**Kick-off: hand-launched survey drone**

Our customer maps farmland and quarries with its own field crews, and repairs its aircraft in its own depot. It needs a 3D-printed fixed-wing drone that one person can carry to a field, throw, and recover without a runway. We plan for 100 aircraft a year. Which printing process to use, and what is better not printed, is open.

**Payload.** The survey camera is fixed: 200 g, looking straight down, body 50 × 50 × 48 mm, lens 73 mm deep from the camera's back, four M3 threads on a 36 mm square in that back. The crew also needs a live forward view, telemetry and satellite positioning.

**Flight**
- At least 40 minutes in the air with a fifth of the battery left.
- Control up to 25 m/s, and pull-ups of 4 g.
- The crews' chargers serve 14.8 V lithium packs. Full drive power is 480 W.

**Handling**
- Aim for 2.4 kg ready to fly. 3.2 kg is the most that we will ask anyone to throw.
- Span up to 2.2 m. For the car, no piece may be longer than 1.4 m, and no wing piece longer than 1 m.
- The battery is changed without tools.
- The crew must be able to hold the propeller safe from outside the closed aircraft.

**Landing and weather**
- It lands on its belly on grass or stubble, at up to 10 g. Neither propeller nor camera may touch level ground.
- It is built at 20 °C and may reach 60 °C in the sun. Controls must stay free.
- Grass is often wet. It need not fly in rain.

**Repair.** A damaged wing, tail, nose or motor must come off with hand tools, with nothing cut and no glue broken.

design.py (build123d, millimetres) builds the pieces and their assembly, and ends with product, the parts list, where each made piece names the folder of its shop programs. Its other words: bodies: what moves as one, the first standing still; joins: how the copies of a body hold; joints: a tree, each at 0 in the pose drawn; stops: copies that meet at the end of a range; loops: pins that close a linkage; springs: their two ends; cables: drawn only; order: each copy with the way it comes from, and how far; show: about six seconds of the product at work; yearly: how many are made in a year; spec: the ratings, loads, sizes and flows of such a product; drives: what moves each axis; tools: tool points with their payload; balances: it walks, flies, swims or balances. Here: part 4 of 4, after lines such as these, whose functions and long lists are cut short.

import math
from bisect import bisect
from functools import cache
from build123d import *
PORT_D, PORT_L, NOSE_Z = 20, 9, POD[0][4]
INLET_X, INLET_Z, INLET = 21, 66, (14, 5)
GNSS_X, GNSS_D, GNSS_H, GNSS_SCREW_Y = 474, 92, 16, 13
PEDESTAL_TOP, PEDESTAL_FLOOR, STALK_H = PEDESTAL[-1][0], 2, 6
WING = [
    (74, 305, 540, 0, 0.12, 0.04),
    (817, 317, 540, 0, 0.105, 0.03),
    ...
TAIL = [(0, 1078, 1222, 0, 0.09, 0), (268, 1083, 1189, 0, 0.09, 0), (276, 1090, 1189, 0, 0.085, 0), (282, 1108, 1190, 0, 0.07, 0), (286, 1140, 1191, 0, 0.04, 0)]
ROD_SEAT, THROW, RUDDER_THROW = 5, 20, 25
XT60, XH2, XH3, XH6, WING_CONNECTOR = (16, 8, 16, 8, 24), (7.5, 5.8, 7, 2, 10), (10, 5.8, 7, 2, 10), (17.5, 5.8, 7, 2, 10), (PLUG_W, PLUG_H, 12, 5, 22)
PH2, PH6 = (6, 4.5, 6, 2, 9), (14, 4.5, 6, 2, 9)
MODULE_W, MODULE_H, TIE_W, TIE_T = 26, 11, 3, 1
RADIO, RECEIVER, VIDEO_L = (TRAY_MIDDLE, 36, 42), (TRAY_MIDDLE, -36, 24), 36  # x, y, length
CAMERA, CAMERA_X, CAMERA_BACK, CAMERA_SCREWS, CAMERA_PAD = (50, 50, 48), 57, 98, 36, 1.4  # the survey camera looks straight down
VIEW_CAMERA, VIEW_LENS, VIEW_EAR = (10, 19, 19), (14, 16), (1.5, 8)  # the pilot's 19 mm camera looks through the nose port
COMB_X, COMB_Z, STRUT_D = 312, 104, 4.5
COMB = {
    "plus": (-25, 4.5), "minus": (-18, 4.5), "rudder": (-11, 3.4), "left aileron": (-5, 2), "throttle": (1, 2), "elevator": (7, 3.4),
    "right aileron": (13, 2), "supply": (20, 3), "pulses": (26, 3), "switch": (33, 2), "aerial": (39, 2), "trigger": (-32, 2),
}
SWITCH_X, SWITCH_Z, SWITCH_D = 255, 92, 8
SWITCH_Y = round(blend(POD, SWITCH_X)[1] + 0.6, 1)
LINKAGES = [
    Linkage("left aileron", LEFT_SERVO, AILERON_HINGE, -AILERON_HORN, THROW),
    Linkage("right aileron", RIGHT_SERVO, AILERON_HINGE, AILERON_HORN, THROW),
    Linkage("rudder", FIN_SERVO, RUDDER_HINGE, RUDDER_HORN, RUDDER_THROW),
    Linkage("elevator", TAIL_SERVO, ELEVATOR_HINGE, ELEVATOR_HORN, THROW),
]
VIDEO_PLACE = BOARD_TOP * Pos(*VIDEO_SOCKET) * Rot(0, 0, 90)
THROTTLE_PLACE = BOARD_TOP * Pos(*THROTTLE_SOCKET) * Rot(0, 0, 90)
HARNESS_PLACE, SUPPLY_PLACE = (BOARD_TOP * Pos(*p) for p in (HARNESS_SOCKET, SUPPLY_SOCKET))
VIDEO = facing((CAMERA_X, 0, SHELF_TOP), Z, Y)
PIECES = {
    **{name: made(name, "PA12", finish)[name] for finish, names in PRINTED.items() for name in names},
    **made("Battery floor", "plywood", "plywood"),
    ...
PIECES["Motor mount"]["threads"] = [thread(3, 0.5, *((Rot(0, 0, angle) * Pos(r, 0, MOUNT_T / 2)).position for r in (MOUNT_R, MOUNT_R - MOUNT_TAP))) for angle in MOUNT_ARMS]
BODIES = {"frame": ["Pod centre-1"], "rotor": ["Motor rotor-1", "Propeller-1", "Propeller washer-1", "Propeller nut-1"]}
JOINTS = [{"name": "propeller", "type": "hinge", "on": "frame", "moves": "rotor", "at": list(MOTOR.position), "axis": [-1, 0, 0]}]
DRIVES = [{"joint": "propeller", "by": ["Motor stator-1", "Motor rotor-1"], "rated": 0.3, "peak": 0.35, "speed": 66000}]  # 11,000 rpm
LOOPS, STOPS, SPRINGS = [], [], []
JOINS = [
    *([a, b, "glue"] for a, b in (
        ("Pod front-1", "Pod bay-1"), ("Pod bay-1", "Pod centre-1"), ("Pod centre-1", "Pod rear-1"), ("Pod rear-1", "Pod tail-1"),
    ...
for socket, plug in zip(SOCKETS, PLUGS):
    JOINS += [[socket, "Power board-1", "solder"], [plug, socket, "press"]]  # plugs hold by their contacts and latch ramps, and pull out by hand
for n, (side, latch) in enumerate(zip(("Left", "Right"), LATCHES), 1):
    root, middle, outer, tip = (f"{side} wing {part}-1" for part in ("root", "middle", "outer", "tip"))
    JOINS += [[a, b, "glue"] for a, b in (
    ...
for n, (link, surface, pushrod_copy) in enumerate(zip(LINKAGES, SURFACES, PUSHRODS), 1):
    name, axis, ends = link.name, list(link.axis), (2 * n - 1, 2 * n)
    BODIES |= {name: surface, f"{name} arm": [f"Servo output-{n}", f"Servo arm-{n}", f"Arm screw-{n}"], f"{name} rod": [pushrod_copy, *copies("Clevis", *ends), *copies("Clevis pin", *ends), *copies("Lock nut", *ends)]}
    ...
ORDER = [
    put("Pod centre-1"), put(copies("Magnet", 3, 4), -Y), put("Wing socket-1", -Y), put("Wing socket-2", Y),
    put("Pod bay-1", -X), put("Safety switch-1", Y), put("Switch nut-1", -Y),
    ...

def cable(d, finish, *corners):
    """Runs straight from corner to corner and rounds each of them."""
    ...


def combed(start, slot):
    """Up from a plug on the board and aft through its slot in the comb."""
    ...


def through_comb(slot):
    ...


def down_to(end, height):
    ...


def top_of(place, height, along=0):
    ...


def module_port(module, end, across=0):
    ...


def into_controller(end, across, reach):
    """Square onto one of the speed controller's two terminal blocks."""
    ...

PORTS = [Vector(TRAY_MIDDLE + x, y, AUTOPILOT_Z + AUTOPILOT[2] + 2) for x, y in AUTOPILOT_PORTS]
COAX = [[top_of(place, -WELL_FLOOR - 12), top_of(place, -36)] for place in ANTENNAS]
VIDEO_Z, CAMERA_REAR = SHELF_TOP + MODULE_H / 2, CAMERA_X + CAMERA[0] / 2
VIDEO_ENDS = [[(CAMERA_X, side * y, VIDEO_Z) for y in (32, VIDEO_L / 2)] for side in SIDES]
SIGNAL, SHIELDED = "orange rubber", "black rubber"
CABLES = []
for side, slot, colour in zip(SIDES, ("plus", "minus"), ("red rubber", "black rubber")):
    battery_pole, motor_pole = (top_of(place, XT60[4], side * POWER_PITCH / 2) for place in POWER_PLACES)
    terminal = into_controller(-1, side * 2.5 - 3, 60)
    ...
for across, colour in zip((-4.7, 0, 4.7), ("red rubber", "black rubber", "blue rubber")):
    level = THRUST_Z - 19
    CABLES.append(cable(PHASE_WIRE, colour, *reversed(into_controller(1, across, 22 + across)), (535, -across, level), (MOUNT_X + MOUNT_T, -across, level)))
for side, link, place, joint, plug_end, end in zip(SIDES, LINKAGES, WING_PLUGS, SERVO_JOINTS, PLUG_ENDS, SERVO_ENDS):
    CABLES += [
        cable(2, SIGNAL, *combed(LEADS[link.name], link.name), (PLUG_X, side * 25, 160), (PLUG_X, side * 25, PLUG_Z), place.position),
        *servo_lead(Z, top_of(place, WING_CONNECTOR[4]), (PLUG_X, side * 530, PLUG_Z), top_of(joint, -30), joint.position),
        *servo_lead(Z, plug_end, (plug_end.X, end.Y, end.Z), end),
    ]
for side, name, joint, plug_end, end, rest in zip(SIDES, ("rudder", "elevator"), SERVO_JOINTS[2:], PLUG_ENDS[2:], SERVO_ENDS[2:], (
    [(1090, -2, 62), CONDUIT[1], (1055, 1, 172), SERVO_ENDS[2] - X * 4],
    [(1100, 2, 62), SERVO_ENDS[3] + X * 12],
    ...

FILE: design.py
CABLES += [
    cable(2, SIGNAL, *combed(top_of(THROTTLE_PLACE, PH2[4]), "throttle"), (350, 1, 100), *into_controller(-1, 5, 50)),
    cable(3, "white rubber", *combed(top_of(SUPPLY_PLACE, PH6[4]), "supply"), (340, 0, 92), *down_to(PORTS[0], 92)),
    cable(3, "white rubber", *combed(top_of(HARNESS_PLACE, XH6[4]), "pulses"), *down_to(PORTS[1], 94)),
    cable(2, SIGNAL, *reversed(down_to(PORTS[4], 88)), *down_to(module_port(RECEIVER, 1), 88)),
    cable(2, SIGNAL, *reversed(down_to(PORTS[5], 88)), *down_to(module_port(RADIO, -1), 88)),
    cable(3, SHIELDED, (GNSS_X, 0, PEDESTAL_TOP + STALK_H), (GNSS_X, 0, 165), *down_to(PORTS[7], 140)),
    cable(2, SIGNAL, (SWITCH_X, SWITCH_Y - 14, SWITCH_Z), (SWITCH_X, 42, SWITCH_Z), *through_comb("switch"), *down_to(PORTS[3], 106)),
    cable(2, SIGNAL, (CAMERA_REAR, -15, 90), (110, -15, 90), (200, COMB["trigger"][0], COMB_Z), *through_comb("trigger"), (340, -32, 94), *down_to(PORTS[2], 94)),
    # the aerial leads hang in loops, so that the hatch can be laid beside the pod
    cable(2, SHIELDED, *COAX[1], (205, 48, 140), (205, 48, 118), *through_comb("aerial"), *down_to(module_port(RADIO, 1), 96)),
    cable(2, SHIELDED, *COAX[0], (294, -48, 140), (294, -48, 118), (200, -40, 112), *VIDEO_ENDS[0]),
    cable(2, "red rubber", *reversed(down_to(top_of(VIDEO_PLACE, XH2[4]), 90)), (225, 20, 95), (180, 38, 100), (110, 36, VIDEO_Z), *VIDEO_ENDS[1]),
    cable(2, "red rubber", (CAMERA_REAR, 13, 88), (95, 13, 88), (95, 13, 123), *down_to(top_of(VIDEO, MODULE_H + 1, VIDEO_L / 2 - 5), 123)),
    cable(2, SHIELDED, (INLET_X, 0, NOSE_Z + VIEW_CAMERA[2] / 2), (INLET_X, 0, 96), (32, -8, VIDEO_Z), (CAMERA_X - MODULE_W / 2, -8, VIDEO_Z)),
]


def controls(roll, pitch, yaw, turns):
    """A step of the check before launch, with the propeller running."""
    deflections = (roll * THROW, -roll * THROW, yaw * RUDDER_THROW, pitch * THROW)
    return {"move": {**{f"{link.name} servo": link.servo_angle(angle) for link, angle in zip(LINKAGES, deflections)}, "propeller": 360 * turns}, "seconds": 1.2, "steady": True}


product = {
    "name": "Printed fixed-wing survey drone",
    "yearly": 100,
    "pieces": PIECES,
    "bodies": BODIES,
    "joins": JOINS,
    "joints": JOINTS,
    "loops": LOOPS,
    "stops": STOPS,
    "springs": SPRINGS,
    "drives": DRIVES,
    "tools": [{"on": "Camera bracket-1", "at": [CAMERA_X, 0, CAMERA_BACK - CAMERA[2] / 2], "payload_kg": 0.2}],
    "balances": True,  # it flies; on hard ground it settles 2 degrees back, onto its belly skids and the tail skid's keel, and may lean on its round belly
    "cables": CABLES,
    "order": ORDER,
    "show": [controls(1, 0, 1, 1), controls(-1, 0, -1, 3), controls(0, -1, 0, 6), controls(0, 1, 0, 9), controls(0, 0, 0, 12)],
    "spec": {"size": [TAIL[0][2], 2 * WING[-1][0], None], "grams": 2400, "volts": 14.8, "watts": 480},
}
